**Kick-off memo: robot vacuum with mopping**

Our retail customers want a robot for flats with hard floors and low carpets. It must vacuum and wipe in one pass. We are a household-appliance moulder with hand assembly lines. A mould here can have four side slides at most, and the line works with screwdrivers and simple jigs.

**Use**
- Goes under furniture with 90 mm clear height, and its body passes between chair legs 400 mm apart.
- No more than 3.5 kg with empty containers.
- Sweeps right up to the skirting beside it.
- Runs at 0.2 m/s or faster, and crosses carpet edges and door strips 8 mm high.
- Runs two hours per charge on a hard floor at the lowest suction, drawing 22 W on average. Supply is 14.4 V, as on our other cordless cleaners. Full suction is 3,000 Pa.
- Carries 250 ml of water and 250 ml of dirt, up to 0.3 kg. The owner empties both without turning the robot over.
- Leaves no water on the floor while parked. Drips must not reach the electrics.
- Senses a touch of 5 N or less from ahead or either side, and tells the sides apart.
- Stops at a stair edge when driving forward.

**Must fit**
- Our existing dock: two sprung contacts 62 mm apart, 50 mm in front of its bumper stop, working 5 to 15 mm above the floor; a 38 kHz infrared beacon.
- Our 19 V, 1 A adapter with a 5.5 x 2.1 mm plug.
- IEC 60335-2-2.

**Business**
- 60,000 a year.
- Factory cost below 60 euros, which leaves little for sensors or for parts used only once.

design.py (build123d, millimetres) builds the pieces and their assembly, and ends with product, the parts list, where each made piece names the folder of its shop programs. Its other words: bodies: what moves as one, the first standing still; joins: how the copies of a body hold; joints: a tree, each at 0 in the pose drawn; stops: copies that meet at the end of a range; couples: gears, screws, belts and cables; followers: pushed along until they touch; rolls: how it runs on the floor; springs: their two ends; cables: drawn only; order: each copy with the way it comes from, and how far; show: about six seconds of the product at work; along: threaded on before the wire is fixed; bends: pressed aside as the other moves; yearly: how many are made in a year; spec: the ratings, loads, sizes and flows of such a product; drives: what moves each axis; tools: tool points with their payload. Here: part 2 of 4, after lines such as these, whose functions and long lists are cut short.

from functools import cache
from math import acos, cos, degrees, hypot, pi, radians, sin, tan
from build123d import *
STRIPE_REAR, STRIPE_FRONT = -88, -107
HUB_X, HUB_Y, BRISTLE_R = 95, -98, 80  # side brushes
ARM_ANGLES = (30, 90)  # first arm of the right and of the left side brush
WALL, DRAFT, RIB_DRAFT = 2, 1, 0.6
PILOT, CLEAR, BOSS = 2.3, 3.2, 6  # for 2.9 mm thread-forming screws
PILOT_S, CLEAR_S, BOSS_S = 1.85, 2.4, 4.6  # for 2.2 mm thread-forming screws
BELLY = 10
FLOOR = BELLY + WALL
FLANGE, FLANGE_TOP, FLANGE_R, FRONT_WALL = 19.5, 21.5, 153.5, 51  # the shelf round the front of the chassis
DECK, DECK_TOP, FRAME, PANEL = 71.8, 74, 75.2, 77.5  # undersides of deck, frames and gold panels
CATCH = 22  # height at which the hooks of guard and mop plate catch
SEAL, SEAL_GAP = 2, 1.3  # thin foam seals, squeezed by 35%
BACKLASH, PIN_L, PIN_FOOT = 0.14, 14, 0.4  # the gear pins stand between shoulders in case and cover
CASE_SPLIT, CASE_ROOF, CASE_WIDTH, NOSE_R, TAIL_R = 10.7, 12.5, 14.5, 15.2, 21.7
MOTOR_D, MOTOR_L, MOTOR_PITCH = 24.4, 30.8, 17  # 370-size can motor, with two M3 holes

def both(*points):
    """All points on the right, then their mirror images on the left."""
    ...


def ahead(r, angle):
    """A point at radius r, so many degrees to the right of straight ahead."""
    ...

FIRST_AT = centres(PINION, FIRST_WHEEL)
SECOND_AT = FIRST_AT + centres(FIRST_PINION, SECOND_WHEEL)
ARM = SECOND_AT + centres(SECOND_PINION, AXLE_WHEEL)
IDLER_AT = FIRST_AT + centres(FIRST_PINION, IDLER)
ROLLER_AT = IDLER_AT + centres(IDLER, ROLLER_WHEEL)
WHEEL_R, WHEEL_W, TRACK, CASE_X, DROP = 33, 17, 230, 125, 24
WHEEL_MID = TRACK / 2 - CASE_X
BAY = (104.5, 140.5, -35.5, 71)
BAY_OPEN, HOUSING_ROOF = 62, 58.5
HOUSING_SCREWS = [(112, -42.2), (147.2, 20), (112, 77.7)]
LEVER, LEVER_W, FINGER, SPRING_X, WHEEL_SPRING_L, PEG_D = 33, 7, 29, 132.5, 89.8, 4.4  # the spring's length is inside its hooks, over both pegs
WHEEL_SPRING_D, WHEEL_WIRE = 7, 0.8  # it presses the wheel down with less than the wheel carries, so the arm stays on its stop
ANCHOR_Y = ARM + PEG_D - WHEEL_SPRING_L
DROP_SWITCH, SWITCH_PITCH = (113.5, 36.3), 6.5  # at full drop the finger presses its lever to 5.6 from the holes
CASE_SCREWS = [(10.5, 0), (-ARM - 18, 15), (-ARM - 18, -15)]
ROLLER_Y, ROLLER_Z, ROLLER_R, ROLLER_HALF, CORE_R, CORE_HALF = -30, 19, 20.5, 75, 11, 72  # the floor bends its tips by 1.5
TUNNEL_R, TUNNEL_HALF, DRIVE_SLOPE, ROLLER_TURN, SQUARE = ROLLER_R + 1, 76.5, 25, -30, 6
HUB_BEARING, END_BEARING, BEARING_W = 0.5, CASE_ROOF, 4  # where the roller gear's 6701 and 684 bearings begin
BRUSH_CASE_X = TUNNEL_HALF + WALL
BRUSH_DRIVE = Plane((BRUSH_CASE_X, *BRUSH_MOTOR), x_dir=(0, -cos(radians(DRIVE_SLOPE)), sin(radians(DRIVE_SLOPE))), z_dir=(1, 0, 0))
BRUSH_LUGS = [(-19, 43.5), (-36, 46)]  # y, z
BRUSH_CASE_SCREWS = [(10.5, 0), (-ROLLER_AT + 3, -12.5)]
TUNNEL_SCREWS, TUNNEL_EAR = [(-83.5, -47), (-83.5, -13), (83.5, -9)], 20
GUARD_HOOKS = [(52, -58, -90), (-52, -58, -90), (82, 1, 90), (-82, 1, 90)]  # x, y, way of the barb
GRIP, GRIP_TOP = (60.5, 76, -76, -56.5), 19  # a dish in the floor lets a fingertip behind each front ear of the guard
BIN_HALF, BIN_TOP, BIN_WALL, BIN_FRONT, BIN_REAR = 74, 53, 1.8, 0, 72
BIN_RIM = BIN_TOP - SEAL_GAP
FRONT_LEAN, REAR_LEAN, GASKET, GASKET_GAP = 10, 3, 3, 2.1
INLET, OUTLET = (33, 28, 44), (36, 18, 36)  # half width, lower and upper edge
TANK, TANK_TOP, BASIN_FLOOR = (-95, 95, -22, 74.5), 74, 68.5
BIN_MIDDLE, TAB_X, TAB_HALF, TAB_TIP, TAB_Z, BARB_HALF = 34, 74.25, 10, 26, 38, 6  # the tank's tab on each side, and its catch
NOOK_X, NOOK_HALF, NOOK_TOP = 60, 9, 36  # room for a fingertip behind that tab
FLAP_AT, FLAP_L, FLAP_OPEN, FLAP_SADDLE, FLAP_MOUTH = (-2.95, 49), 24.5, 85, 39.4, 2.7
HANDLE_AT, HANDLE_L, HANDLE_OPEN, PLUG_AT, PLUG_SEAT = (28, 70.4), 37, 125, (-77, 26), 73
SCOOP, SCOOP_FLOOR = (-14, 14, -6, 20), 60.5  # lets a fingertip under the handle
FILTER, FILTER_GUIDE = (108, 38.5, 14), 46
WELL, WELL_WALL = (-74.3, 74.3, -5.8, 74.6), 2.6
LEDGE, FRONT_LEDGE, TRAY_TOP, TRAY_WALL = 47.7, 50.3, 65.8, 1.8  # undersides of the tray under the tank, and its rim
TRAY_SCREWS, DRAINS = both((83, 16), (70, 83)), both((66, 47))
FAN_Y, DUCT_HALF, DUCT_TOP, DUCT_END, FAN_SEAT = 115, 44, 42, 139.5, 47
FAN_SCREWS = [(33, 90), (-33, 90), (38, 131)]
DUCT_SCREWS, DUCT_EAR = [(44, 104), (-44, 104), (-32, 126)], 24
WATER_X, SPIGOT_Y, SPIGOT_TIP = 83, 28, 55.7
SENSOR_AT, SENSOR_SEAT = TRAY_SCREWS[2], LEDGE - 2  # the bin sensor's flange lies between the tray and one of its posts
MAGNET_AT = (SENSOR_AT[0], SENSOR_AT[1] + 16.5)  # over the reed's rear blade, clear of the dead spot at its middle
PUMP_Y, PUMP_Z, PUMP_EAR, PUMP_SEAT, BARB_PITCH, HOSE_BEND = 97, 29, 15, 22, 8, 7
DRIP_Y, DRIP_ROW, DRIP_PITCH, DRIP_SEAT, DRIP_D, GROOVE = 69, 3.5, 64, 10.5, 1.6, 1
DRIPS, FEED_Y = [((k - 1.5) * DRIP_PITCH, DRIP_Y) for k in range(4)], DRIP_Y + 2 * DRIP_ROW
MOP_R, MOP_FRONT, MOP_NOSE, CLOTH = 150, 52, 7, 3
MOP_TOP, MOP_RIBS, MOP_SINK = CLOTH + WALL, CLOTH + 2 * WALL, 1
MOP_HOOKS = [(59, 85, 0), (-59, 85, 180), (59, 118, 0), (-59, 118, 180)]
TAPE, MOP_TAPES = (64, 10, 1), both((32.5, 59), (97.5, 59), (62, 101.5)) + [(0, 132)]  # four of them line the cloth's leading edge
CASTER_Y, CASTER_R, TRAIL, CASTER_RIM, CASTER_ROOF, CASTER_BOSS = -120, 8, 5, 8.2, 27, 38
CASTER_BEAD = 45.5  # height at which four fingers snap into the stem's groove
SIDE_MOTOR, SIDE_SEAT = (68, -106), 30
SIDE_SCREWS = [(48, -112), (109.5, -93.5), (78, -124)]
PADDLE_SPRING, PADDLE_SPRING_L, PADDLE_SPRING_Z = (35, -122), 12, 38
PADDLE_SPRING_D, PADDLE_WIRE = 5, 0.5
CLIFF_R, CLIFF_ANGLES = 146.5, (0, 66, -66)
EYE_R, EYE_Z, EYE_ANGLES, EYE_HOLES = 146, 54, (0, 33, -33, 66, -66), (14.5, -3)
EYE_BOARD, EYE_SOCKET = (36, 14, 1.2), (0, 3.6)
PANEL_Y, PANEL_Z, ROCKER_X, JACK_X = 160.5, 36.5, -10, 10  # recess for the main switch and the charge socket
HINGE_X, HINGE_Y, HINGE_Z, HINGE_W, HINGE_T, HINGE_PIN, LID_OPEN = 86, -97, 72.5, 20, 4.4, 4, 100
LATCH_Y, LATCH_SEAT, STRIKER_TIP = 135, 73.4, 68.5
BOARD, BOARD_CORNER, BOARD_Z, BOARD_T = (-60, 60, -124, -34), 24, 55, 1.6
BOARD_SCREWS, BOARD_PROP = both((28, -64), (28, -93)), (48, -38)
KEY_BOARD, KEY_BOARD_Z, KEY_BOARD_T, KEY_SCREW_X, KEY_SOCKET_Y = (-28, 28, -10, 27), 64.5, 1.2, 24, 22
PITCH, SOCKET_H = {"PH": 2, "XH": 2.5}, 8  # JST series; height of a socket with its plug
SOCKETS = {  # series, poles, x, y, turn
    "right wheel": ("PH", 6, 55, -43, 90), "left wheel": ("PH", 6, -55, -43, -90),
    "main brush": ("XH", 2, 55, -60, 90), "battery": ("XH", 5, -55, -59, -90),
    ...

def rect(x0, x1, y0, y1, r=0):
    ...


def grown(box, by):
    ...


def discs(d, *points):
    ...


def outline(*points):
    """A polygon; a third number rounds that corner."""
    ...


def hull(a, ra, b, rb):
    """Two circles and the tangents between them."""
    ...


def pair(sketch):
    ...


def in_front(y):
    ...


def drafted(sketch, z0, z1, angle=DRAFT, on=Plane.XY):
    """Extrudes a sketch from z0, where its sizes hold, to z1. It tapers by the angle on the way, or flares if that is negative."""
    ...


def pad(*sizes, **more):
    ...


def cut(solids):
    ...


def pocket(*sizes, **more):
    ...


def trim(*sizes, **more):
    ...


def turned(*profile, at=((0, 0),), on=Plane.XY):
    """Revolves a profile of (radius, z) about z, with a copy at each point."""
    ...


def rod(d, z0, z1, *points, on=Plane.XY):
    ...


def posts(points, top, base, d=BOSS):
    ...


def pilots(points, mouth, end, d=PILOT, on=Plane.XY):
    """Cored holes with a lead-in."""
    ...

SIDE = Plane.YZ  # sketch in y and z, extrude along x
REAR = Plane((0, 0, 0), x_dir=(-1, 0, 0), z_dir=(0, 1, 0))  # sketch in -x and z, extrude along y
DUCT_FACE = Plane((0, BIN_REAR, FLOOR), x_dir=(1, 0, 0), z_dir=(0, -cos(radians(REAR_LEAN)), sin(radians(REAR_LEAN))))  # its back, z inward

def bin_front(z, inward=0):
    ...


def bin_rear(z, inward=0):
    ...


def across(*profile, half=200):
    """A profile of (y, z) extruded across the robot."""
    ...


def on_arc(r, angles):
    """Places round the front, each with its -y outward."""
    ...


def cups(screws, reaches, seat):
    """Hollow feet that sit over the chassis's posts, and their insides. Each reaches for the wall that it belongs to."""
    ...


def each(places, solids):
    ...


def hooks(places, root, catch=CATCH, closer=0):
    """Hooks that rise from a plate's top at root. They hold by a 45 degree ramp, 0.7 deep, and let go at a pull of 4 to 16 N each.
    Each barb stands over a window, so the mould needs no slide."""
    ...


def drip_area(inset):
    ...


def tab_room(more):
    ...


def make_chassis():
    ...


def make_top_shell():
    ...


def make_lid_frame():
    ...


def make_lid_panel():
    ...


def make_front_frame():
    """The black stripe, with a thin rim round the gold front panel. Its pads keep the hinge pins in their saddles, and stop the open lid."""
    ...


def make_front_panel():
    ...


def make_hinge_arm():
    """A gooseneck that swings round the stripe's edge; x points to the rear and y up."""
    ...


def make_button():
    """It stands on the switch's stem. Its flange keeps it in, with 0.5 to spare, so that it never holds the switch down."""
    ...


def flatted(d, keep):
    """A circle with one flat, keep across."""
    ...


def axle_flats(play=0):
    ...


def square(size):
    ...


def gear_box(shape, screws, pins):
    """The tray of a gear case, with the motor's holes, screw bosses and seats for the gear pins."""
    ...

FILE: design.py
def gear_cover(shape, screws, pins):
    seats = [(-x, 0) for x in pins]
    pad(shape(0.11) + discs(6.38, *screws), CASE_SPLIT, CASE_WIDTH, 2)
    pad(discs(5, *seats), CASE_WIDTH, CASE_WIDTH + 0.6, 10)
    pocket(shape(1.7) - discs(6.2, *screws), CASE_SPLIT, CASE_ROOF, 0)
    pad(discs(3.4), CASE_ROOF + 0.5, 7.5)  # keeps the pinion on the motor's shaft
    cut(rod(2.06, 11, PIN_FOOT + PIN_L + 0.1, *seats) + rod(1.4, 11, 16, *seats)
        + turned((0, 10), (CLEAR_S / 2, 10), (CLEAR_S / 2, CASE_ROOF), (2.2, CASE_ROOF), (2.25, 15), (0, 15), at=screws))


def arm_shape(inset):
    return hull((0, 0), NOSE_R - inset, (-ARM, 0), TAIL_R - inset)


def brush_drive_shape(inset):
    return hull((0, 0), NOSE_R - inset, (-IDLER_AT, 0), 13.6 - inset) + hull((-IDLER_AT, 0), 13.6 - inset, (-ROLLER_AT, 0), 10.6 - inset)


def make_right_gear_case():
    """The wheel's arm. It pivots on the sleeve round the motor, and its boxed lever takes the spring."""
    with BuildPart() as p:
        gear_box(arm_shape, CASE_SCREWS, (FIRST_AT, SECOND_AT))
        add(turned((12.3, 0), (14.9, 0), (14.6, -20.2), (13.88, -20.2), (13.83, -22.6), (13.55, -23), (12.6, -23))
            + turned((0, 0), (10.1, 0), (10, -4), (0, -4), at=[(-ARM, 0)])
            + drafted(rect(-LEVER_W / 2, LEVER_W / 2, NOSE_R - 1.2, LEVER) + discs(LEVER_W, (0, LEVER)), 0, 3.5, RIB_DRAFT)
            + drafted(rect(-LEVER_W / 2, LEVER_W / 2, NOSE_R - 1.2, LEVER - 4.5), 0, CASE_SPLIT - 0.5, RIB_DRAFT))
        pocket(rect(-1.7, 1.7, NOSE_R + 0.4, LEVER - 6.3), CASE_SPLIT, WALL, RIB_DRAFT)
        add(drafted(discs(PEG_D + 0.08, (0, LEVER)), 3, 13.3, 0.55) + drafted(discs(3, (0, FINGER)), 0, -7, RIB_DRAFT) + drafted(rect(-1, 1, NOSE_R - 1.5, FINGER - 3), 0, -4.5))
        cut(turned((0, -4), (8.4, -4), (8.3, -2.2), (7.955, -1.85), (7.955, 1), (6.9, 1), (6.85, 3), (0, 3), at=[(-ARM, 0)]))  # seat for a 688 bearing, 0.09 tight
    return p.part


def make_right_gear_cover():
    with BuildPart() as p:
        gear_cover(arm_shape, CASE_SCREWS, (FIRST_AT, SECOND_AT))
        cut(rod(6.25, 11, 15, (-ARM, 0)))
        add(turned((0, CASE_WIDTH), (6, CASE_WIDTH), (6, 15.2), (3.5, 15.2), (3.5, 17.8), (3.1, 18.2), (0, 18.2)))
        pocket(discs(3.6), 18.2, CASE_WIDTH)
    return p.part


def make_right_wheel_housing():
    """Closes the wheel bay and the arm's two pivots. A rib under its roof carries the raised arm, and the end of its slot stops the drop.
    A fence keeps the spring's hook on the lever, and the deck above keeps the other on its peg."""
    x0, x1, y0, y1 = BAY
    rise = HOUSING_ROOF - WHEEL_R
    stop = ARM - rise * tan(radians(DROP)) - LEVER_W / 2 / cos(radians(DROP)) - 0.03
    screw, peg = [(DROP_SWITCH[0] + s * SWITCH_PITCH / 2, DROP_SWITCH[1]) for s in (-1, 1)]
    arch = lambda r, a, b: rod(2 * r, 90, 150, (0, WHEEL_R), on=SIDE)[0] & drafted(rect(a, b, -50, 50), WHEEL_R, 75)[0]
    with BuildPart() as p:
        pad(rect(*grown(BAY, WALL), 3), WHEEL_R, HOUSING_ROOF)
        add(arch(WHEEL_R + 3.6, x0 - WALL, 127.2))
        add([s for (x, y), (dx, dy) in zip(HOUSING_SCREWS, ((0, 5), (-5, 0), (0, -5))) for s in drafted(hull((x, y), 3.4, (x + dx, y + dy), 3.5), WHEEL_R, WHEEL_R + 2.5, 0)])
        pocket(rect(*BAY, 1), WHEEL_R, HOUSING_ROOF - WALL)
        cut(arch(WHEEL_R + 1.7, x0, 125.3))
        add(drafted(discs(PEG_D + 0.15, (SPRING_X, ANCHOR_Y)), HOUSING_ROOF - 1, DECK - 0.45, 0.55) + drafted(rect(SPRING_X - 0.8, SPRING_X + 0.8, ANCHOR_Y, ANCHOR_Y + 9), HOUSING_ROOF - 1, 62)
            + posts([screw], 49.7, HOUSING_ROOF - 1, BOSS_S) + rod(1.9, HOUSING_ROOF - 1, HOUSING_ROOF + 2.9, peg)
            + drafted(rect(128.5, 135, -1.2, 1.2), HOUSING_ROOF - 1, WHEEL_R + TAIL_R - 0.01) + drafted(rect(138.65, 140.65, stop - 3, ARM + 5), HOUSING_ROOF - 1, WHEEL_R + LEVER + 3.5, RIB_DRAFT))
        cut(drafted(rect(116.6, 138.6, stop, ARM + LEVER_W / 2 + 0.4), HOUSING_ROOF - 3, HOUSING_ROOF + 1, 0) + rod(CLEAR, 32, 37, *HOUSING_SCREWS) + pilots([screw], HOUSING_ROOF, 50.7, 1.55)
            + rod(28, 100, 106, (ARM, WHEEL_R), on=SIDE) + rod(7.3, 139, 144, (ARM, WHEEL_R), on=SIDE))
    return p.part


def other_hand(part, plane):
    with BuildPart() as p:
        add(part)
        mirror(about=plane, mode=Mode.REPLACE)
    return p.part


def make_left_gear_case():
    return other_hand(make_right_gear_case(), Plane.XY)


def make_left_gear_cover():
    return other_hand(make_right_gear_cover(), Plane.XY)


def make_left_wheel_housing():
    return other_hand(make_right_wheel_housing(), Plane.YZ)


def wheel_rim():
    """The hub's outside: a drum with a notched bead that keys the tyre."""
    with BuildPart() as p:
        add(turned((0, WHEEL_MID - WHEEL_W / 2), (28.4, WHEEL_MID - WHEEL_W / 2), (28.55, WHEEL_MID), (28.4, WHEEL_MID + WHEEL_W / 2), (0, WHEEL_MID + WHEEL_W / 2)))
        pad(discs(59.6) - discs(4, *[ahead(30.8, a) for a in range(0, 360, 45)]), WHEEL_MID - 1, WHEEL_MID + 1, 0)
    return p.part


def make_wheel_hub():
    inner, outer = WHEEL_MID - WHEEL_W / 2, WHEEL_MID + WHEEL_W / 2
    with BuildPart() as p:
        add(wheel_rim())
        cut(turned((5.2, outer), (26.4, outer), (26.2, -13.5), (5.9, -13.5), (5.8, -5), (5.2, -4.6)) + rod(10.6, -4, 0) + drafted(discs(52.4), inner, -15.5, 0))
        add(each(PolarLocations(0, 6).locations, drafted(rect(5.5, 26.6, -0.7, 0.7), -14, -7)))
        cut(drafted(axle_flats(0.12), -4, -13.5, RIB_DRAFT) + rod(CLEAR, -16, -13))
    return p.part


def make_tyre():
    lugs, root = 20, WHEEL_R - 1.8
    with BuildPart() as p:
        add(rod(2 * WHEEL_R, WHEEL_MID - 1, WHEEL_MID + 1))
        for way, phase in ((1, 0), (-1, 180 / lugs)):
            tread = outline(*[ahead(r, phase + (k + share) * 360 / lugs) for k in range(lugs) for r, share in ((root, -0.33), (WHEEL_R - 0.1, -0.27), (WHEEL_R - 0.1, 0.27), (root, 0.33))])
            pad(tread, WHEEL_MID + way, WHEEL_MID + way * WHEEL_W / 2)
        cut(wheel_rim())
    return p.part


# Caster


def caster_fork_blank():
    """A dome whose two cheeks hang below it as ramps, which lead a threshold's edge under the roller."""
    with BuildPart() as p:
        add(turned((14.4, CASTER_RIM), (16.2, CASTER_RIM), (16, 17, 4), (9, 22), (4.1, 22), (4, CASTER_ROOF - 0.8), (1.96, CASTER_ROOF - 0.8), (1.96, 20), (8.4, 20), (14.2, 15.9, 2.5)))
        cheeks = drafted(pair(rect(6.4, 9, -20, 20)), 3, 22, -RIB_DRAFT)
        ramps = across((-12.8, CASTER_RIM), (-1, 3.5), (7.5, 3.5), (12, CASTER_RIM))[0]
        add([c & shape for c in cheeks for shape in (turned((0, CASTER_RIM), (15.3, CASTER_RIM), (15.1, 16.4), (8.7, 21), (0, 21))[0], ramps)])
    return p.part


def caster_axle_holes(side):
    return turned((0, 5.5), (1.46, 5.5), (1.46, 9.5), (1.8, 9.5), (1.8, 18), (0, 18), at=[(side * TRAIL, CASTER_R)], on=Plane((0, 0, 0), x_dir=(0, side, 0), z_dir=(side, 0, 0)))


def make_caster_fork():
    with BuildPart() as p:
        add(caster_fork_blank())
        cut(caster_axle_holes(1) + caster_axle_holes(-1))
    return p.part


def make_caster_roller():
    half = [(CASTER_R - 0.05, 2), (7, 5.6, 0.6), (5.4, 5.6), (5.2, 1), (3.3, 1), (3.2, 6), (1.9, 6), (1.6, 5.7)]
    with BuildPart() as p:
        add(turned((CASTER_R, 0), *half, *[(r, -z, *rest) for r, z, *rest in half[::-1]]))
    return p.part


STEM = [(0, 18.8), (3.1, 18.8), (3.4, 19.1), (3.4, 19.7), (3.1, 20), (2, 20), (2, CASTER_BEAD + 2), (1.4, CASTER_BEAD + 3), (0, CASTER_BEAD + 3)]
STEM_GROOVE, STEM_GROOVE_D = (CASTER_BEAD - 0.7, CASTER_BEAD + 0.6), 3.2


def make_caster_stem():
    """It snaps into the chassis, so that the caster pulls out from below, at about 20 N."""
    with BuildPart() as p:
        add(turned(*STEM))
        pocket(discs(5) - discs(STEM_GROOVE_D), *STEM_GROOVE, 0)
    return p.part


# Side brushes

TUFT_ROOT, HUB_PARTING, SIDE_SQUARE, SIDE_BARB = 14, 5.2, 5, 4.4


def make_bristle_tuft():
    """A flat bundle of nylon filaments, bent by the floor."""
    with BuildPart() as p:
        pad(outline((TUFT_ROOT, 5.2), (26, 3.9, 40), (50, 0, 60), (BRISTLE_R, 0), (BRISTLE_R, 1.5), (50.1, 1.5, 58), (26.2, 5.3, 41), (TUFT_ROOT, 6.6)), -5, 5, 0, Plane.XZ)
        trim(outline((TUFT_ROOT, -1.8), (BRISTLE_R, -3.4), (BRISTLE_R, 3.4), (TUFT_ROOT, 1.8)), -1, 9, 0)
    return p.part


def tufts():
    return each(PolarLocations(0, 3).locations, make_bristle_tuft().solids())


def side_brush_blank():
    arm = outline((8, -3.6), (22, -3.1), (22, 3.1), (8, 3.6))
    with BuildPart() as p:
        add(turned((0, 2), (7.5, 2), (11.5, HUB_PARTING), (11.4, 9.2), (0, 9.2)))
        add(each(PolarLocations(0, 3).locations, drafted(arm, HUB_PARTING, 7.6) + drafted(arm, HUB_PARTING, 3.2)))
        # A square socket that snaps over the shaft's barb, and coring
        cut(drafted(square(SIDE_SQUARE + 0.05), SIDE_BARB, 9.2, -RIB_DRAFT) + drafted(square(SIDE_SQUARE + 1.2), SIDE_BARB, 1, -DRAFT) + drafted(discs(18) - discs(9.6), 9.2, 5.5, 3))
    return p.part


def make_side_brush_hub():
    with BuildPart() as p:
        add(side_brush_blank())
        cut(tufts())
    return p.part


# Main brush


def tunnel_section(r):
    flare = (ROLLER_Z - FLOOR + 1) * tan(radians(3))
    return (discs(2 * r, (ROLLER_Y, ROLLER_Z)) & rect(-99, 99, ROLLER_Z, 99)) + outline((ROLLER_Y - r, ROLLER_Z), (ROLLER_Y - r - flare, FLOOR - 1), (ROLLER_Y + r + flare, FLOOR - 1), (ROLLER_Y + r, ROLLER_Z))


def brush_housing_blank():
    narrowing = lambda half: drafted(rect(-half, half, -99, 99), FLOOR - 1, 60, RIB_DRAFT)[0]
    throat = lambda t: across((bin_front(FLOOR - 1, -GASKET_GAP - t), FLOOR - 1), (bin_front(50 - t, -GASKET_GAP - t), 50 - t), (-20 + t / 3, 50 - t), (-38 + t / 3, 39.6 - t), (-37, FLOOR - 1))[0] & narrowing(42.5 - t)
    tunnel = lambda t: drafted(tunnel_section(TUNNEL_R + WALL - t), -99, 99, 0, SIDE)[0] & narrowing(BRUSH_CASE_X + 0.05 - t)
    feet, hollows = cups(TUNNEL_SCREWS, ((4, 1), (4, -1), (-4, -3)), TUNNEL_EAR)
    seat = (-86, -TUNNEL_HALF - WALL, ROLLER_Y - 6.1, ROLLER_Y + 6.1)
    with BuildPart() as p:
        add([tunnel(0), throat(0)])
        pad(pair(outline((40.5, -10.7), (76.4, -10.7), (76.4, -6.95), (74.8, -6.95), (74.8, -9.2), (40.5, -9.2))), FRONT_LEDGE - 0.3, ROLLER_Z + 1, -RIB_DRAFT)  # the bin well's front wall
        add(drafted(rect(*grown(seat, 1.8), 2), FLOOR, ROLLER_Z + 7.8, RIB_DRAFT) + posts(both(BOARD_PROP), BOARD_Z, 37, 3.4)
            + [s for y, z in BRUSH_LUGS for s in drafted(rect(BRUSH_CASE_X - 9.5, BRUSH_CASE_X - 0.14, y - 2.9, y + 2.9), z + 3, 34, -RIB_DRAFT)] + feet)
        cut([tunnel(WALL), throat(WALL)])
        cut(drafted(rect(*seat), FLOOR - 1, ROLLER_Z + 6, RIB_DRAFT) + drafted(rect(-99, 99, -99, 99), 0, FLOOR, 0) + hollows
            + drafted(hull((ROLLER_Y, ROLLER_Z), 2.2, (ROLLER_Y, 5), 2.5), -80, -75, 0, SIDE) + drafted(hull((ROLLER_Y, ROLLER_Z), 5.9, (ROLLER_Y, 5), 6.2), 75, 80, 0, SIDE))
    return p.part


def air_window(sizes, y0, y1):
    """A window along y, widening the way that its slide leaves."""
    half, low, high = sizes
    return drafted(rect(-half, half, low, high, 3), y0, y1, -DRAFT, REAR)


def throat_window():
    return air_window(INLET, bin_front(INLET[2], -GASKET_GAP - WALL - 0.5), BIN_FRONT)


def lug_holes():
    return pilots(BRUSH_LUGS, BRUSH_CASE_X, BRUSH_CASE_X - 8.2, on=SIDE)


def make_brush_housing():
    with BuildPart() as p:
        add(brush_housing_blank())
        cut(throat_window() + lug_holes())
    return p.part


def brush_lug_points():
    return [tuple(BRUSH_DRIVE.to_local_coords(Vector(BRUSH_CASE_X, y, z)))[:2] for y, z in BRUSH_LUGS]


def make_brush_gear_case():
    """Greased, and closed toward the roller by the sealed bearing."""
    (a, b), at, end = brush_lug_points(), [(-ROLLER_AT, 0)], HUB_BEARING + BEARING_W
    with BuildPart() as p:
        gear_box(brush_drive_shape, BRUSH_CASE_SCREWS, (FIRST_AT, IDLER_AT))
        pad(hull(a, 4, b, 4) + outline((a[0] - 3, a[1]), (b[0] + 3, b[1]), (b[0] + 3, -12.6), (a[0] + 3, -10.5), (a[0] - 3, -9.2)), 0, WALL, 0)
        pad(discs(20.8, *at), 1, end + 1.4, RIB_DRAFT)
        cut(rod(CLEAR, -1, 3, a, b) + turned((0, -1), (9.3, -1), (9.1, HUB_BEARING), (8.955, end - 2.9), (8.955, end), (8.2, end), (8.2, end + 2), (0, end + 2), at=at))  # seat for the 6701 bearing, 0.09 tight
    return p.part


def make_brush_gear_cover():
    at, end = [(-ROLLER_AT, 0)], END_BEARING + BEARING_W
    with BuildPart() as p:
        gear_cover(brush_drive_shape, BRUSH_CASE_SCREWS, (FIRST_AT, IDLER_AT))
        add(turned((0, CASE_WIDTH - 1), (6.3, CASE_WIDTH - 1), (6.2, end + 1.8), (0, end + 1.8), at=at))
        cut(turned((0, 12), (4.8, 12), (4.6, END_BEARING + 0.4), (4.46, end - 2.9), (4.46, end), (3.7, end), (3.7, end + 0.4), (0, end + 0.4), at=at))  # seat for the 684 bearing, 0.08 tight
    return p.part


def tee(play):
    """The foot of a blade or bristle strip, on +x."""
    return rect(6.4 - play, 8.4 + play, -2.2 - play, 2.2 + play) + rect(8, CORE_R + 1, -1 - play, 1 + play)


def core_section():
    return discs(2 * CORE_R) - square(8.4) - [Rot(0, 0, a) * tee(0.1) for a in range(0, 360, 90)]


def blade_section():
    return tee(0) + outline((CORE_R + 0.5, -1), (15, -0.6), (ROLLER_R - 0.05, 1.2), (ROLLER_R - 0.45, 2.1), (14.8, 0.8), (CORE_R + 0.5, 1))


def make_roller_core():
    with BuildPart() as p:
        pad(core_section(), -CORE_HALF, CORE_HALF, 0)
    return p.part


def make_roller_blade():
    with BuildPart() as p:
        pad(blade_section(), 0.2 - CORE_HALF, CORE_HALF - 0.2, 0)
    return p.part


def make_bristle_strip():
    """Nylon tufts on a T-shaped foot, set in a chevron."""
    with BuildPart() as p:
        pad(tee(0), 0.2 - CORE_HALF, CORE_HALF - 0.2, 0)
        for z in range(-66, 67, 6):
            lean = radians(45 - 90 * abs(z) / 66) * 0.8
            foot = Vector(CORE_R + 0.6, 0)
            length = (ROLLER_R ** 2 - 1.5 - (foot.X * sin(lean)) ** 2) ** 0.5 - foot.X * cos(lean)
            add(Pos(foot) * Rot(0, 0, degrees(lean)) * drafted(outline((0, -0.5), (length, -1), (length, 1), (0, 0.5)), z - 2, z + 2, 0)[0])
    return p.part


def roller_cap():
    """A flange with a square plug that is cemented into the core; z = 0 is the core's end."""
    add(turned((0, 0), (12.5, 0), (12.4, 2.4), (0, 2.4)))
    pad(square(8.3), 0, -8, RIB_DRAFT)


def make_drive_cap():
    """Its square drives by a 2.5 mm land and tapers beyond it, so that the roller tilts out by its idle end."""
    with BuildPart() as p:
        roller_cap()
        pad(square(SQUARE), 2.4, 8.5, RIB_DRAFT)
        pad(rect(-2.7, 2.7, -2.7, 2.7, 1.2), 8.5, 12.5, 12)
        pocket(discs(3.8), -8, 7.5, 1.5)
    return p.part


def roller_pin():
    return Pos(0, 0, -8.4) * dowel(3, 20)


def make_idle_cap():
    """Moulded round the roller's pin."""
    with BuildPart() as p:
        roller_cap()
        add(rod(7, 2.4, 4.1))
        cut(roller_pin())
    return p.part


def make_bearing_cap():
    """Holds the roller's bush; its y points up and z outward."""
    with BuildPart() as p:
        pad(rect(-5.9, 5.9, BELLY - ROLLER_Z, 5.9, 1), 0, 7, RIB_DRAFT)
        cut(turned((0, 0), (3.3, 0), (2.96, 0.35), (2.96, 5), (2, 5), (2, 6.2), (0, 6.2)) + drafted(rect(-4, 4, -7.3, -4.6, 0.6), 0, 5.4))
    return p.part


def make_brush_guard():
    plate = rect(-78, 77.5, -54, -3, 2) + rect(-90, -70, ROLLER_Y - 12, ROLLER_Y + 12, 3) + pair(rect(44, 60, -63, -50, 3) + rect(50, GRIP[1] - 0.4, GRIP[3] - 4.5, -50, 2) + rect(70, 89, -8, 6, 3))
    with BuildPart() as p:
        pad(plate, BELLY, BELLY - WALL, 15)
        pocket(rect(-ROLLER_HALF - 0.5, ROLLER_HALF + 0.5, ROLLER_Y - 19, ROLLER_Y + 19, 2), BELLY + 1, 7, 0)
        hooks(GUARD_HOOKS, BELLY)
    return p.part


def scraper_section():
    return outline((-4.5, 8), (-11, 8), (-13.3, 0), (-12.4, 0), (-10, 6.8), (-4.5, 6.8))


def make_scraper():
    with BuildPart() as p:
        pad(scraper_section(), -ROLLER_HALF, ROLLER_HALF, 0)
    return p.part


# Container


def bin_solid(inset):
    with BuildPart() as p:
        low, high = FLOOR + inset, BIN_RIM + inset
        add(across((bin_front(low, inset), low), (bin_rear(low, inset), low), (bin_rear(high, inset), high), (bin_front(high, inset), high)))
        trim(rect(inset - BIN_HALF, BIN_HALF - inset, -50, 120), high, FLOOR - 1)
        fillet([e for e in p.edges() if e.bounding_box().size.Z > 20], 6 - inset)
    return p.part


FILTER_FRONT = BIN_WALL + SEAL_GAP + FILTER[2]  # from the dust box's back


def flap_saddles():
    """Keyholes that the flap's pins snap into. A slit under each lets its jaw give."""
    y, z, half = *FLAP_AT, FLAP_MOUTH / 2
    keyhole = discs(3.2, (y, z + 0.08)) + outline((y - half, z), (y + half, z), (y + half, z + 1.3), (y + half + 0.7, z + 2.5), (y - half - 0.7, z + 2.5), (y - half, z + 1.3))
    slit = outline((y - 0.6, z), (y + 0.6, z), (y + 0.5, z - 5.5), (y - 0.5, z - 5.5))
    return [s for x in (FLAP_SADDLE, -FLAP_SADDLE) for s in drafted(keyhole + slit, x - 1.5, x + 1.5, 0, SIDE)]


def dust_box_blank():
    front, top = bin_rear(FLOOR + BIN_WALL, FILTER_FRONT), FLAP_AT[1] + 1.9
    nooks = lambda t: drafted(pair(rect(*grown((NOOK_X, 90, BIN_MIDDLE - NOOK_HALF, BIN_MIDDLE + NOOK_HALF), t), 5 + t)), FLOOR - 1, NOOK_TOP + t)
    guides = pair(outline((49, front), (49, front - 2.1), (56.3, front - 2.1), (56.3, 80), (54.2, 80), (54.2, front)))
    with BuildPart() as p:
        add(bin_solid(0))
        chamfer(p.edges().group_by(Axis.Z)[0], 1)  # leads it into the well
        cut([bin_solid(BIN_WALL) - nooks(BIN_WALL), *nooks(0)])
        # Saddles for the flap, and guides that wedge the filter frame on to its gasket
        rib = across((bin_front(top, 1), top), (0.4, top), (1.1, 16), (bin_front(16, 1), 16))[0]
        add([(rib & s) - flap_saddles() for s in drafted(pair(rect(FLAP_SADDLE - 1, FLAP_SADDLE + 1, -20, 20)), BIN_RIM, 15, -RIB_DRAFT)]
            + [s & bin_solid(1) for s in drafted(guides, FLOOR + 0.5, FILTER_GUIDE, RIB_DRAFT)])
    return p.part


def inlet_window():
    return air_window(INLET, bin_front(INLET[1], BIN_WALL + 0.5), bin_front(BIN_TOP, -1))


def outlet_window():
    return air_window(OUTLET, bin_rear(OUTLET[1], BIN_WALL + 0.5), bin_rear(BIN_TOP, -1))


def make_dust_box():
    barb = outline((BIN_HALF - 1, TAB_Z), (TAB_X + 0.95, TAB_Z), (TAB_X + 0.95, TAB_Z + 0.8), (BIN_HALF - 0.3, TAB_Z + 4), (BIN_HALF - 1, TAB_Z + 4))
    with BuildPart() as p:
        add(dust_box_blank())
        cut(inlet_window() + outlet_window())
        pad(pair(barb), BIN_MIDDLE - BARB_HALF, BIN_MIDDLE + BARB_HALF, 0, REAR)  # square barbs for the tank's tabs, 0.8 deep
    return p.part


def make_rim_gasket():
    rim = (-BIN_HALF, BIN_HALF, bin_front(BIN_RIM), bin_rear(BIN_RIM))
    with BuildPart() as p:
        pad(rect(*rim, 6) - rect(*grown(rim, -3.3), 2.7), 0, SEAL, 0)
    return p.part


def make_flap():
    """Hangs over the inlet and is lifted by the air. Its pins lie along x, and -z faces the wall."""
    seal = ((FLAP_AT[0] - bin_front(FLAP_AT[1], BIN_WALL)) * cos(radians(FRONT_LEAN))) - 0.02
    with BuildPart() as p:
        pad(rect(-37, 37, -FLAP_L, 0), -0.6, 0.6, 0)
        pad(rect(-37, 37, -FLAP_L, -2.8) - rect(-35.5, 35.5, 1.5 - FLAP_L, -4.3), 0, -seal, 0)
        add(rod(3, -41.5, 41.5, on=SIDE))
    return p.part


def tank_blank():
    with BuildPart() as p:
        pad(rect(*TANK, 12), TANK_TOP - BIN_WALL, BIN_TOP)
        pocket(rect(*grown(TANK, -BIN_WALL), 12 - BIN_WALL), TANK_TOP - BIN_WALL, BIN_TOP + BIN_WALL)
        # The floor is the dust box's lid, with a tab on each side outside the seal
        pad(pair(rect(TAB_X, TAB_X + 1.9, BIN_MIDDLE - TAB_HALF, BIN_MIDDLE + TAB_HALF)), BIN_TOP, TAB_TIP, RIB_DRAFT)
        pad(discs(8.6, MAGNET_AT) - discs(6.1, MAGNET_AT), BIN_TOP, BIN_TOP - 2.5, 0)
        cut(rod(8, BIN_TOP - 1, BIN_TOP + 3, (WATER_X, SPIGOT_Y)))
    return p.part


def tab_window(side):
    return drafted(rect(BIN_MIDDLE - BARB_HALF - 0.25, BIN_MIDDLE + BARB_HALF + 0.25, TAB_Z - 0.02, TAB_Z + 3), side * (TAB_X - 0.2), side * (TAB_X + 3), 0, SIDE)


def make_tank():
    """It holds 250 ml. A fingertip in the box's nook draws either tab out by 2 mm, at 6 N, and the tank lifts off."""
    with BuildPart() as p:
        add(tank_blank())
        cut(tab_window(1) + tab_window(-1))
    return p.part


def make_tank_lid():
    """The basin's rear edge stops the raised handle."""
    (y, z), lean = HANDLE_AT, radians(HANDLE_OPEN - 90)
    basin, seam = (-60, 60, y - HANDLE_L - 2, y + (1.82 + (TANK_TOP - z) * sin(lean)) / cos(lean)), TANK_TOP - BIN_WALL
    plug = lambda more: hull(PLUG_AT, 9.8 + more, (PLUG_AT[0], PLUG_AT[1] + 18), 6 + more)
    with BuildPart() as p:
        pad(rect(*TANK, 12), seam, TANK_TOP, 3)
        pad(rect(*grown(TANK, -BIN_WALL - 0.12), 10.1) - rect(*grown(TANK, -BIN_WALL - 1.4), 8.8), seam, seam - 1.5, 0)
        pad(rect(*grown(basin, BIN_WALL), 3.8), seam, BASIN_FLOOR - BIN_WALL)
        pad(plug(1.5), seam, PLUG_SEAT - BIN_WALL, 0)
        pad(discs(17.6, PLUG_AT), PLUG_SEAT - BIN_WALL, PLUG_SEAT - 3.8, 0)
        pad(rect(*grown(SCOOP, BIN_WALL), 8 + BIN_WALL), BASIN_FLOOR - 0.3, SCOOP_FLOOR - BIN_WALL, 8)
        pocket(rect(*basin, 2), TANK_TOP, BASIN_FLOOR)
        pocket(rect(*SCOOP, 8), BASIN_FLOOR, SCOOP_FLOOR, 8)
        pocket(plug(0), TANK_TOP, PLUG_SEAT, 0)
        pad(pair(rect(47.6, 50.6, y - 4.5, y + 5.5)), BASIN_FLOOR - 0.5, z + 1.8)
        cut([s for x in (49, -49) for s in drafted(hull((y, z + 0.08), 1.65, (y, 76), 1.72), x - 2, x + 2, 0, SIDE)] + drafted(discs(14, PLUG_AT), PLUG_SEAT, 68, RIB_DRAFT))
    return p.part


def make_handle():
    """A bail over the container's centre of mass. It folds forward, over the scoop, and its pins lie along x."""
    bail = outline((-58, 0), (-58, -HANDLE_L, 8), (58, -HANDLE_L, 8), (58, 0), (51, 0), (51, 9 - HANDLE_L, 3), (-51, 9 - HANDLE_L, 3), (-51, 0))
    with BuildPart() as p:
        for way in (1, -1):
            pad(bail, 0, way * 1.8, 0)
            add(rod(3.6, way * 51, way * 58, on=SIDE) + rod(3, way * 46, way * 51, on=SIDE))
        cut(across((6 - HANDLE_L, -2.6), (10 - HANDLE_L, 0.6), (10 - HANDLE_L, -2.6), half=SCOOP[1]))  # a bevel that a fingertip slides under
    return p.part


def make_handle_keeper():
    y, z = HANDLE_AT
    with BuildPart() as p:
        pad(rect(-50.5, 50.5, y - 4.4, y + 4.4, 0.8), z + 1.8, TANK_TOP - 0.1, 2)
        pad(pair(rect(43.5, 45.5, y - 4, y + 4)), z + 1.8, BASIN_FLOOR, 2)
    return p.part


def make_fill_plug():
    """Its skirt is squeezed by 15%, and its hole lets air in as the pump draws water."""
    with BuildPart() as p:
        add(turned((0.65, 1), (9.5, 1), (9.5, 0), (7.3, 0), (7.25, -3.8), (6.5, -5), (5.3, -5), (5.2, -0.4), (0.65, -0.4)))
        pad(hull((0, 8), 4.5, (0, 15), 3.5), 0, 1, 0)
    return p.part


def filter_area(inset):
    return rect(inset - FILTER[0] / 2, FILTER[0] / 2 - inset, inset, FILTER[1] - inset, max(3 - inset, 1))

def make_filter_frame():
    """Its open side, at z = 0, faces the dust box's back. Its two wedges bear on the box's guides, so it stays put with the tank off."""
    reach = FILTER_GUIDE - FLOOR - BIN_WALL
    wedge = outline((2, FILTER[2] - 1), (2, FILTER[2] + 2 * tan(radians(REAR_LEAN + RIB_DRAFT))), (reach, FILTER[2] + reach * tan(radians(REAR_LEAN + RIB_DRAFT))), (reach + 0.2, FILTER[2] - 1))
    with BuildPart() as p:
        pad(filter_area(0), 0, FILTER[2], RIB_DRAFT)
        pocket(filter_area(1.6), 0, FILTER[2] - 1.6, RIB_DRAFT)
        cut([s for x in (-34, 0, 34) for s in drafted(rect(x - 15.7, x + 15.7, 4.4, FILTER[1] - 4.4, 2), 11, 15, 0)])
        add([s for side in (1, -1) for s in drafted(wedge, side * 50.6, side * 52.2, 0, SIDE)])
    return p.part


def make_mesh():
    with BuildPart() as p:
        pad(filter_area(1.9), FILTER[2] - 2.1, FILTER[2] - 1.6, 0)
    return p.part


def make_sponge():
    with BuildPart() as p:
        pad(filter_area(1.8), FILTER[2] - 6.1, FILTER[2] - 2.1, 0)
    return p.part


def make_fine_filter():
    """Pleated medium in a card border."""
    with BuildPart() as p:
        pad(filter_area(1.56), 0, FILTER[2] - 6.1, RIB_DRAFT)
        cut([s for k in range(-11, 12) for s in drafted(outline((4 * k - 1.7, -0.1), (4 * k + 1.7, -0.1), (4 * k, 6.5)), 5, FILTER[1] - 5, 0, REAR)])
    return p.part


def make_filter_gasket():
    with BuildPart() as p:
        pad(filter_area(1.7) - filter_area(4.8), 0, SEAL, 0)
    return p.part


# Air path


def gasket_area(sizes):
    half, low, high = sizes
    hole = (-half, half, low - FLOOR + 0.1, high - FLOOR + 0.6)
    return rect(*grown(hole, 5), 6) - rect(*grown(hole, 0.8), 3)


def make_throat_gasket():
    with BuildPart() as p:
        pad(gasket_area(INLET), 0, GASKET, 0)
    return p.part


def make_duct_gasket():
    with BuildPart() as p:
        pad(gasket_area(OUTLET), 0, GASKET, 0)
    return p.part


def make_fan_gasket():
    with BuildPart() as p:
        pad(discs(44) - discs(32), 0, GASKET, 0)
    return p.part


def duct_plan(t):
    return outline((t - DUCT_HALF, 60), (DUCT_HALF - t, 60), (DUCT_HALF - t, 88, 10 - t), (17 - t / 2, DUCT_END - t, 18 - t), (t / 2 - 17, DUCT_END - t, 18 - t), (t - DUCT_HALF, 88, 10 - t))


def make_foot_gasket():
    area = lambda t: duct_plan(t) - in_front(bin_rear(FLOOR, -GASKET_GAP - t))
    with BuildPart() as p:
        pad(area(0.2) - area(3.6), 0, SEAL, 0)
    return p.part


def duct_blank():
    def shell(t):
        face = across((bin_rear(FLOOR - t, -GASKET_GAP - t), FLOOR - t), (bin_rear(DUCT_TOP - t, -GASKET_GAP - t), DUCT_TOP - t), (160, DUCT_TOP - t), (160, FLOOR - t))[0]
        return drafted(duct_plan(t), FLOOR - t, DUCT_TOP + 1)[0] & face

    feet, hollows = cups(DUCT_SCREWS, ((-7, -3.5), (7, -3.5), (7, -3.5)), DUCT_EAR)
    with BuildPart() as p:
        add([shell(0), *feet])
        cut([shell(WALL), *hollows, *drafted(rect(-99, 99, 0, 200), 0, FLOOR + SEAL_GAP, 0)])
        add(turned((0, 37.6), (2.9, 37.6), (3, DUCT_TOP - 1), (2.9, FAN_SEAT), (0, FAN_SEAT), at=FAN_SCREWS[:2]))
        cut(rod(31, DUCT_TOP - 3, DUCT_TOP + 1, (0, FAN_Y)) + pilots(FAN_SCREWS[:2], FAN_SEAT, 38.9))
    return p.part


def duct_window():
    return air_window(OUTLET, bin_rear(OUTLET[2], -GASKET_GAP - WALL - 0.5), BIN_REAR)


def make_fan_duct():
    with BuildPart() as p:
        add(duct_blank())
        cut(duct_window())
    return p.part


# Water and mop


def make_well_tray():
    """Closes the bin well round the tank. Its rim laps the top shell's collar, so drips and dirt go into the well and out by its drains.
    The spigot opens the tank's valve, and its tail takes a 2 x 4 hose. Outside, a shelf on each side is the floor of a channel for the rear leads."""
    top, inside, mouth = LEDGE + TRAY_WALL, rect(*grown(TANK, 2.3), 14.3), lambda front: rect(-BIN_HALF - 0.5, BIN_HALF + 0.5, front, WELL[3] + 0.2, 6.3)
    ears = [hull((x, y), 3.4, (x, y - 6), 3.5) for x, y in TRAY_SCREWS if y > TANK[3]]
    with BuildPart() as p:
        pad(rect(*grown(TANK, 3.7), 15.7), TRAY_TOP, LEDGE, -RIB_DRAFT)
        pad(pair(rect(TANK[1], BAY[0] - WALL - 0.1, 0, TANK[3] - 12)) + ears, LEDGE, top, 0)
        pad(rect(-DUCT_HALF - 0.3, DUCT_HALF + 0.3, WELL[3] + 0.3, WELL[3] + 2), LEDGE, DUCT_TOP + 0.3, RIB_DRAFT)
        pad(rect(SENSOR_AT[0] - 4.7, SENSOR_AT[0] - 3.45, SENSOR_AT[1] + 6, SENSOR_AT[1] + 18), LEDGE, SENSOR_SEAT, 0)  # keeps the bin sensor from turning
        room = drafted(inside, TRAY_TOP, top, RIB_DRAFT)[0] - drafted(in_front(WELL[2] + TRAY_WALL), top - 1, FRONT_LEDGE + TRAY_WALL, DRAFT)
        cut([room, *drafted(in_front(WELL[2]), LEDGE - 0.01, FRONT_LEDGE, DRAFT)])
        # The box's opening, with a lead-in
        pocket(mouth(bin_front(BIN_RIM) - 0.6) + tab_room(0.2), LEDGE, BIN_TOP, -RIB_DRAFT)
        pocket(mouth(3), LEDGE + 0.5, top + 0.1, -45)
        add(turned((0, LEDGE - 6), (1.35, LEDGE - 6), (1.42, LEDGE + 0.5), (2.1, LEDGE + 0.5), (2.02, SPIGOT_TIP - 0.7), (1.55, SPIGOT_TIP), (0, SPIGOT_TIP), at=[(WATER_X, SPIGOT_Y)]))
        cut(turned((0, LEDGE - 7), (0.5, LEDGE - 7), (0.5, LEDGE - 4), (0.66, SPIGOT_TIP + 2), (0, SPIGOT_TIP + 2), at=[(WATER_X, SPIGOT_Y)]) + rod(CLEAR, LEDGE - 1, top + 1, *TRAY_SCREWS))
    return p.part


def make_drip_rail():
    """Welded into a seat under the floor. Its groove leads the feed to the middle and forks twice, so all four outlets have the same way.
    In a burst of the pump the last arms lose more pressure than it takes to start a drop, and all four run."""
    run = lambda x0, x1, y0, y1: rect(*grown((x0, x1, y0, y1), GROOVE / 2))
    fork = DRIP_Y + DRIP_ROW
    tree = (run(0, WATER_X, FEED_Y, FEED_Y) + run(0, 0, fork, FEED_Y) + run(-DRIP_PITCH, DRIP_PITCH, fork, fork)
            + pair(run(DRIP_PITCH, DRIP_PITCH, DRIP_Y, fork) + run(DRIP_PITCH / 2, 1.5 * DRIP_PITCH, DRIP_Y, DRIP_Y)) + discs(1.8, (WATER_X, FEED_Y)))
    with BuildPart() as p:
        pad(drip_area(0), DRIP_SEAT, BELLY - 1.8, 3)
        pocket(tree, DRIP_SEAT, DRIP_SEAT - GROOVE, 0)
        cut(rod(DRIP_D, 6, DRIP_SEAT + 1, *DRIPS))
    return p.part


def mop_area(inset):
    return discs(2 * (MOP_R - inset)) - in_front(MOP_FRONT + inset)


def tape_seats(more):
    w, h, t = TAPE
    strips = [rect(*grown((x - w / 2, x + w / 2, y - h / 2, y + h / 2), more)) for x, y in MOP_TAPES]
    y = MOP_TAPES[0][1]
    return (rect(-MOP_R, MOP_R, y - h / 2 - more, y + h / 2 + more) & discs(2 * (MOP_R - 2.6 + more))) + strips


def make_mop_plate():
    """It floats on its hooks and lies on the whole cloth, as the tapes are sunk into it. A ramp runs before the cloth's leading edge."""
    nose = across((MOP_FRONT - MOP_NOSE, MOP_TOP), (MOP_FRONT, 1.2), (MOP_FRONT + 0.7, 1.2), (MOP_FRONT + 0.75, MOP_TOP), (MOP_FRONT - 3.5, MOP_TOP), (MOP_FRONT - 5.5, MOP_TOP + 1.2), (MOP_FRONT - MOP_NOSE, MOP_TOP + 1.2))[0]
    ribs = rect(-MOP_R, MOP_R, 100.7, 102.3) + rect(-0.8, 0.8, 138, MOP_R) + pair(rect(28.1, 29.7, 81, 126) + rect(101.2, 102.8, 65, 102))
    with BuildPart() as p:
        add([nose, *drafted(rect(-MOP_R, MOP_R, MOP_FRONT, MOP_R + 1), MOP_TOP, CLOTH, 0)])
        add(turned((0, 0), (MOP_R - 0.4, 0), (MOP_R, MOP_TOP), (MOP_R - 0.2, MOP_RIBS), (0, MOP_RIBS)), mode=Mode.INTERSECT)
        pad(((ribs & discs(2 * MOP_R - 3)) + (discs(2 * MOP_R - 1.4) - discs(2 * MOP_R - 4.6)) + tape_seats(1.9)) - in_front(MOP_FRONT), MOP_TOP, MOP_RIBS, 0)
        pocket(tape_seats(0.3), CLOTH, CLOTH + 2 * TAPE[2], 0)
        cut(rod(5, CLOTH, MOP_TOP + 1, *DRIPS))
        hooks(MOP_HOOKS, MOP_TOP, CATCH + MOP_SINK, closer=0.1)  # they slide on their catches with 0.3 of play
    return p.part


def make_mop_cloth():
    with BuildPart() as p:
        pad(mop_area(1), 0, CLOTH, 0)
    return p.part


# Boards


def board_outline():
    x0, x1, y0, y1 = BOARD
    return [(x0, y1), (x0, y0 + BOARD_CORNER), (x0 + BOARD_CORNER, y0), (x1 - BOARD_CORNER, y0), (x1, y0 + BOARD_CORNER), (x1, y1)]


def make_main_board():
    with BuildPart() as p:
        pad(outline(*board_outline()) - discs(CLEAR_S, *BOARD_SCREWS), 0, BOARD_T, 0)
    return p.part


def make_button_board():
    with BuildPart() as p:
        pad(rect(*KEY_BOARD) - discs(CLEAR_S, *both((KEY_SCREW_X, 0))), 0, KEY_BOARD_T, 0)
    return p.part


def make_proximity_board():
    w, h, t = EYE_BOARD
    with BuildPart() as p:
        pad(rect(-w / 2, w / 2, -h / 2, h / 2) - discs(CLEAR_S, *both(EYE_HOLES)), 0, t, 0)
    return p.part


# Bought parts


def block(x0, x1, y0, y1, z0, z1, r=0):
    return drafted(rect(x0, x1, y0, y1, r), z0, z1, 0)


def bought(*solids, less=()):
    with BuildPart() as p:
        add([s for group in solids for s in group])
        if less:
            cut([s for group in less for s in group])
    return p.part


def tapping_screw(d, length):
    head, high = {2.9: (2.75, 2.4), 2.2: (2.1, 1.8), 1.9: (1.8, 1.58)}[d]
    recess = drafted(pair(rect(0, head * 0.55, -0.3, 0.3)) + rect(-0.3, 0.3, -head * 0.55, head * 0.55), high / 2, high + 1, 0)
    return bought(turned((0, -length), (0.1 * d, -length), (d / 2, 0.8 * d - length), (d / 2, 0), (head, 0), (head, 0.58 * high), (0.66 * head, high), (0, high)), less=[recess])


def motor_screw():
    return bought(turned((0, -5), (1.2, -5), (1.5, -4.7), (1.5, 0), (2.8, 0), (2.8, 1.2), (1.7, 2.4), (0, 2.4)))


def ring(bore, outside, z0, z1):
    return bought(turned((bore / 2, z0), (outside / 2, z0), (outside / 2, z1), (bore / 2, z1)))


def dowel(d, length):
    return bought(turned((0, 0), (0.4 * d, 0), (d / 2, 0.1 * d), (d / 2, length - 0.1 * d), (0.4 * d, length), (0, length)))


def can_motor(encoder):
    can = turned((1.05, 1.5), (3.2, 1.5), (3.2, 0), (MOTOR_D / 2, 0, 0.8), (MOTOR_D / 2, -MOTOR_L), (1.05, -MOTOR_L))
    tail = drafted(discs(22) - discs(2.1), -MOTOR_L, -MOTOR_L - 1.6, 0) + block(-11, -7, -6, 6, -MOTOR_L - 6, -MOTOR_L - 1) + block(6.8, 9.5, -2, 2, -MOTOR_L - 4.5, -MOTOR_L - 1)
    tags = block(-1.2, 1.2, 8.5, 9, -MOTOR_L - 3.5, -MOTOR_L + 1) + block(-1.2, 1.2, -9, -8.5, -MOTOR_L - 3.5, -MOTOR_L + 1)
    return bought(can, tail if encoder else tags, less=[rod(3, -3.7, 0.1, (0, MOTOR_PITCH / 2), (0, -MOTOR_PITCH / 2)), rod(15.6, -MOTOR_L + 3, -4)])


def motor_shaft(encoder):
    return bought(rod(2, -MOTOR_L - (4.5 if encoder else 1), 2.4), rod(15, -MOTOR_L + 3.1, -4.1), drafted(flatted(2, 1.6), 2.4, 7, 0), rod(12, -MOTOR_L - 4.8, -MOTOR_L - 2.2) if encoder else [])


def side_drive(side):
    at = lambda x, y: (side * (x - HUB_X), y - HUB_Y)
    motor, ears = at(*SIDE_MOTOR), [at(*s) for s in SIDE_SCREWS]
    lugs = [s for ear, to in zip(ears, (motor, (0, 0), motor)) for s in drafted(hull(ear, 3.3, to, 6), SIDE_SEAT, SIDE_SEAT + WALL, 0)]
    tags = [s for dx in (-9, 9) for s in block(motor[0] + dx - 0.3, motor[0] + dx + 0.3, motor[1] - 1, motor[1] + 1, 49, 52)]
    return bought(drafted(hull((0, 0), 10.5, motor, 16.5), FLANGE_TOP + 0.5, SIDE_SEAT + WALL, 0), lugs, turned((0, 31), (16, 31), (16, 50, 1), (3, 50), (3, 51), (0, 51), at=[motor]), tags,
                  less=[rod(CLEAR, 29, 33, *ears), turned((0, 21), (3.55, 21), (3.55, 24), (5.1, 24), (5.1, 26.2), (0, 26.2))])


def side_shaft():
    return bought(turned((0, 9.2), (3.5, 9.2), (3.5, 24.1), (5, 24.1), (5, 26.1), (0, 26.1)), drafted(square(SIDE_SQUARE), 9.2, SIDE_BARB - 0.1, 0), drafted(rect(*grown((0, 0, 0, 0), SIDE_SQUARE / 2 + 0.35), 1.2), SIDE_BARB - 0.05, 2.5, 20))


def fan_case():
    """A blower with its inlet at z = 0 and its outlet toward -x."""
    ears = [(x, y - FAN_Y) for x, y in FAN_SCREWS]
    lugs = [s for x, y in ears for s in drafted(hull((x, y), 4, (0.8 * x, 0.8 * y), 5), 2.9, 4.9, 0)]
    return bought(drafted(discs(72) + rect(-46, 0, 16, 36), 0, 15.9, 0), lugs, turned((0, 15), (15.5, 15), (15.5, 22), (13, 22), (13, 26, 1), (0, 26)),
                  less=[drafted(discs(69) + rect(-47, 0, 17.5, 34.5), 1.5, 14.4, 0), rod(30, -1, 2), turned((0, 14), (1.6, 14), (1.6, 17), (11.1, 17), (11.1, 23.1), (0, 23.1)), rod(CLEAR, 2, 6, *ears)])


def impeller():
    blades = each(PolarLocations(0, 9).locations, drafted(outline((13, 0), (20, 6), (23, 17), (22.2, 17.3), (19.2, 6.5), (12.5, 0.8)), 2.5, 12.5, 0))
    return bought(turned((0, 8), (3, 8), (6, 12), (29, 12), (29, 13.4), (1.5, 13.4), (1.5, 17.1), (11, 17.1), (11, 23), (0, 23)), blades)


def pump():
    """A peristaltic pump with both nipples toward -y; the origin is the middle of its head.
    Its rollers keep its hose shut when it stands; they aren't drawn"""
    zs = [(0, BARB_PITCH / 2), (0, -BARB_PITCH / 2)]
    return bought(block(-10, 10, -7, 7, -10, 10, 2), rod(15.5, 6, 27, on=REAR), rod(2.5, -13, -6, *zs, on=REAR), drafted(hull((-PUMP_EAR, 0), 3.3, (PUMP_EAR, 0), 3.3), PUMP_SEAT - PUMP_Z, PUMP_SEAT - PUMP_Z + WALL, 0),
                  less=[rod(1.4, -14, 0, *zs, on=REAR), block(-2, 2, -2, 2, -5, 5), rod(CLEAR, -9, -4, (PUMP_EAR, 0), (-PUMP_EAR, 0))])


def hose(y_end, z_end, z_run):
    """2 x 4 silicone hose from a pump nipple to an upright nipple."""
    with BuildPart() as p:
        with BuildLine(SIDE):
            FilletPolyline((PUMP_Y - 7.3, z_run), (y_end, z_run), (y_end, z_end), radius=HOSE_BEND)
        sweep(REAR.offset(PUMP_Y - 7.3) * (discs(4, (0, z_run)) - discs(2, (0, z_run))))
    return p.part


def socket(series, poles):
    """A JST socket with its keyed plug in."""
    half, deep = (poles - 1) * PITCH[series] / 2 + {"PH": 1.95, "XH": 2.45}[series], {"PH": 2.25, "XH": 2.85}[series]
    return bought(block(-half, half, -deep, deep, 0, 6), block(0.5 - half, half - 0.5, 0.5 - deep, deep - 0.9, 5, SOCKET_H), block(-1, 1, 0, deep, 5, 7))


def cliff_sensor():
    barbs = drafted(pair(outline((5, -2.05), (6.55, -2.05), (5.9, -3.2), (5, -3.2))), -1.5, 1.5, 0, REAR)
    return bought(block(-8, 8, -3, 3.75, 0, 11, 1), block(-6, 6, -2.5, 2.5, -3.2, 0), barbs, less=[rod(3, -4, -2.4, (2.5, 0), (-2.5, 0))])


def push_latch():
    barbs = drafted(pair(outline((5, -1.65), (6.55, -1.65), (5.9, -5), (5, -5))), -1.5, 1.5, 0, REAR)
    return bought(block(-6, 6, -3.5, 3.5, -11.5, 0), block(-7.2, 7.2, -4.5, 4.5, 0, 0.6, 1), barbs, less=[block(-2.9, 2.9, -1.9, 1.9, STRIKER_TIP - LATCH_SEAT, 1)])


def rocker_switch():
    barbs = drafted(pair(outline((5, -2.3), (7.25, -2.3), (6.6, -6), (5, -6))), -2, 2, 0, REAR)
    rocker = drafted(outline((-5, 1), (5, 1), (5, 1.9), (0, 2.1), (-5, 3.6)), -3.2, 3.2, 0, REAR)
    return bought(block(-7.5, 7.5, -5.25, 5.25, 0, 1.5, 0.8), block(-6.7, 6.7, -4.3, 4.3, -10, 0), barbs, rocker, block(-2.8, -2.3, -1.8, 1.8, -14, -9), block(2.3, 2.8, -1.8, 1.8, -14, -9))


def drop_switch():
    pins = [s for x in (-5, 0, 5) for s in block(x - 0.4, x + 0.4, -5, -1, 2.4, 3.4)]
    return bought(block(-6.4, 6.4, -1.6, 4.9, 0, 5.8), pins, less=[rod(2, -1, 7, *both((SWITCH_PITCH / 2, 0)))])


def switch_lever():
    return bought(drafted(outline((-5.5, 4.9), (-3.5, 4.9), (9, 8.3), (9, 8.6), (-3.6, 5.2), (-5.5, 5.2)), 0.9, 4.9, 0))


def charge_socket():
    return bought(turned((2.8, 2), (5, 2), (5, 0), (4, 0), (4, -8), (3.25, -8), (3.25, -13), (0, -13), (0, 0), (1, 0), (1, -8), (2.8, -8)))


def thin_nut():
    with BuildPart() as p:
        with BuildSketch():
            RegularPolygon(6.5, 6, major_radius=False)
            Circle(4, mode=Mode.SUBTRACT)
        extrude(amount=4)
    return p.part


def pack_socket():
    """A snap-in socket with the pack's latching plug in; z = 0 is the face of the panel."""
    barbs = drafted(pair(outline((6, 2.05), (7.85, 2.05), (7.2, 5), (6, 5))), -1.5, 1.5, 0, SIDE)
    return bought(block(-2.9, 2.9, -7.3, 7.3, -10, 6), block(-3.8, 3.8, -8.5, 8.5, -1.2, 0), barbs, block(-2.4, 2.4, -6.7, 6.7, -17, -9), block(2, 4.2, -2, 2, -16, -7))


def outer_ring(bore, outside, width):
    return bought(turned((bore / 2, 0), (outside / 2 - 0.3, 0), (outside / 2, 0.3), (outside / 2, width - 0.3), (outside / 2 - 0.3, width), (bore / 2, width)))


def make_wheel_spring():
    return ring(WHEEL_SPRING_D - 2 * WHEEL_WIRE, WHEEL_SPRING_D, 0, WHEEL_SPRING_L)


def make_paddle_spring():
    return ring(PADDLE_SPRING_D - 2 * PADDLE_WIRE, PADDLE_SPRING_D, 0, PADDLE_SPRING_L)


# Places

FLIP = Rot(180, 0, 0)
ARMS = [Plane((s * CASE_X, ARM, WHEEL_R), x_dir=(0, 1, 0), z_dir=(s, 0, 0)).location for s in (1, -1)]
DRIVES = ARMS + [BRUSH_DRIVE.location]
AXLES = [arm * Pos(-ARM, 0) for arm in ARMS]
ROLLER = BRUSH_DRIVE.location * Pos(-ROLLER_AT, 0, -BRUSH_CASE_X) * Rot(0, 0, ROLLER_TURN)
BEARING_CAP = Plane((-BRUSH_CASE_X - 0.2, ROLLER_Y, ROLLER_Z), x_dir=(0, -1, 0), z_dir=(-1, 0, 0)).location
SIDE_BRUSHES = [Pos(x, y) * Rot(0, 0, a) for (x, y), a in zip(both((HUB_X, HUB_Y)), ARM_ANGLES)]
SWITCHES = [Pos(DROP_SWITCH[0], DROP_SWITCH[1], HOUSING_ROOF), Pos(-DROP_SWITCH[0], DROP_SWITCH[1], HOUSING_ROOF + 5.8) * Rot(0, 180, 0)]
EYES = [place * Pos(0, 0, EYE_Z) for place in on_arc(EYE_R, EYE_ANGLES)]
CLIFFS = [place * Pos(0, 0, FLANGE_TOP) for place in on_arc(CLIFF_R, CLIFF_ANGLES)]
FILTERS = DUCT_FACE.location * Pos(0, (BIN_WALL - (BIN_WALL + SEAL_GAP) * sin(radians(REAR_LEAN))) / cos(radians(REAR_LEAN)), BIN_WALL + SEAL_GAP)
FAN = Pos(0, FAN_Y, DUCT_TOP + GASKET_GAP)
CASTER_AXLE = Pos(0, CASTER_Y + TRAIL, CASTER_R) * SIDE.location
BOARD_TOP = BOARD_Z + BOARD_T
KEYS = Pos(0, STRIPE_REAR, KEY_BOARD_Z + KEY_BOARD_T)


def down(points, z):
    return [Pos(x, y, z) for x, y in points]


def up(points, z):
    return [Pos(x, y, z) * FLIP for x, y in points]


def on_rear(x):
    return Pos(x, PANEL_Y, PANEL_Z) * REAR.location


def sockets(series, poles):
    return [Pos(x, y, BOARD_TOP) * Rot(0, 0, turn) for s, n, x, y, turn in SOCKETS.values() if (s, n) == (series, poles)]


def copies(shape, places):
    return [place * shape for place in places]


if __name__ == "__main__":
    screw, small = tapping_screw(2.9, 9.5), tapping_screw(2.2, 6.5)
    tape = bought(block(-TAPE[0] / 2, TAPE[0] / 2, -TAPE[1] / 2, TAPE[1] / 2, 0, TAPE[2]))
    assembly = Compound(children=[
        Location() * make_chassis(),  # Chassis-1
        Location() * make_top_shell(),  # Top shell-1
        Location() * make_lid_frame(),  # Lid frame-1
        Location() * make_lid_panel(),  # Lid panel-1
        Location() * make_front_frame(),  # Front frame-1
        Location() * make_front_panel(),  # Front panel-1
        *copies(make_hinge_arm(), [Pos(x, y, HINGE_Z) * SIDE.location for x, y in both((HINGE_X, HINGE_Y))]),  # Hinge arm
        Pos(0, STRIPE_REAR) * make_button(),  # Button-1
        Pos(0, LATCH_Y, LATCH_SEAT) * push_latch(),  # Push latch-1
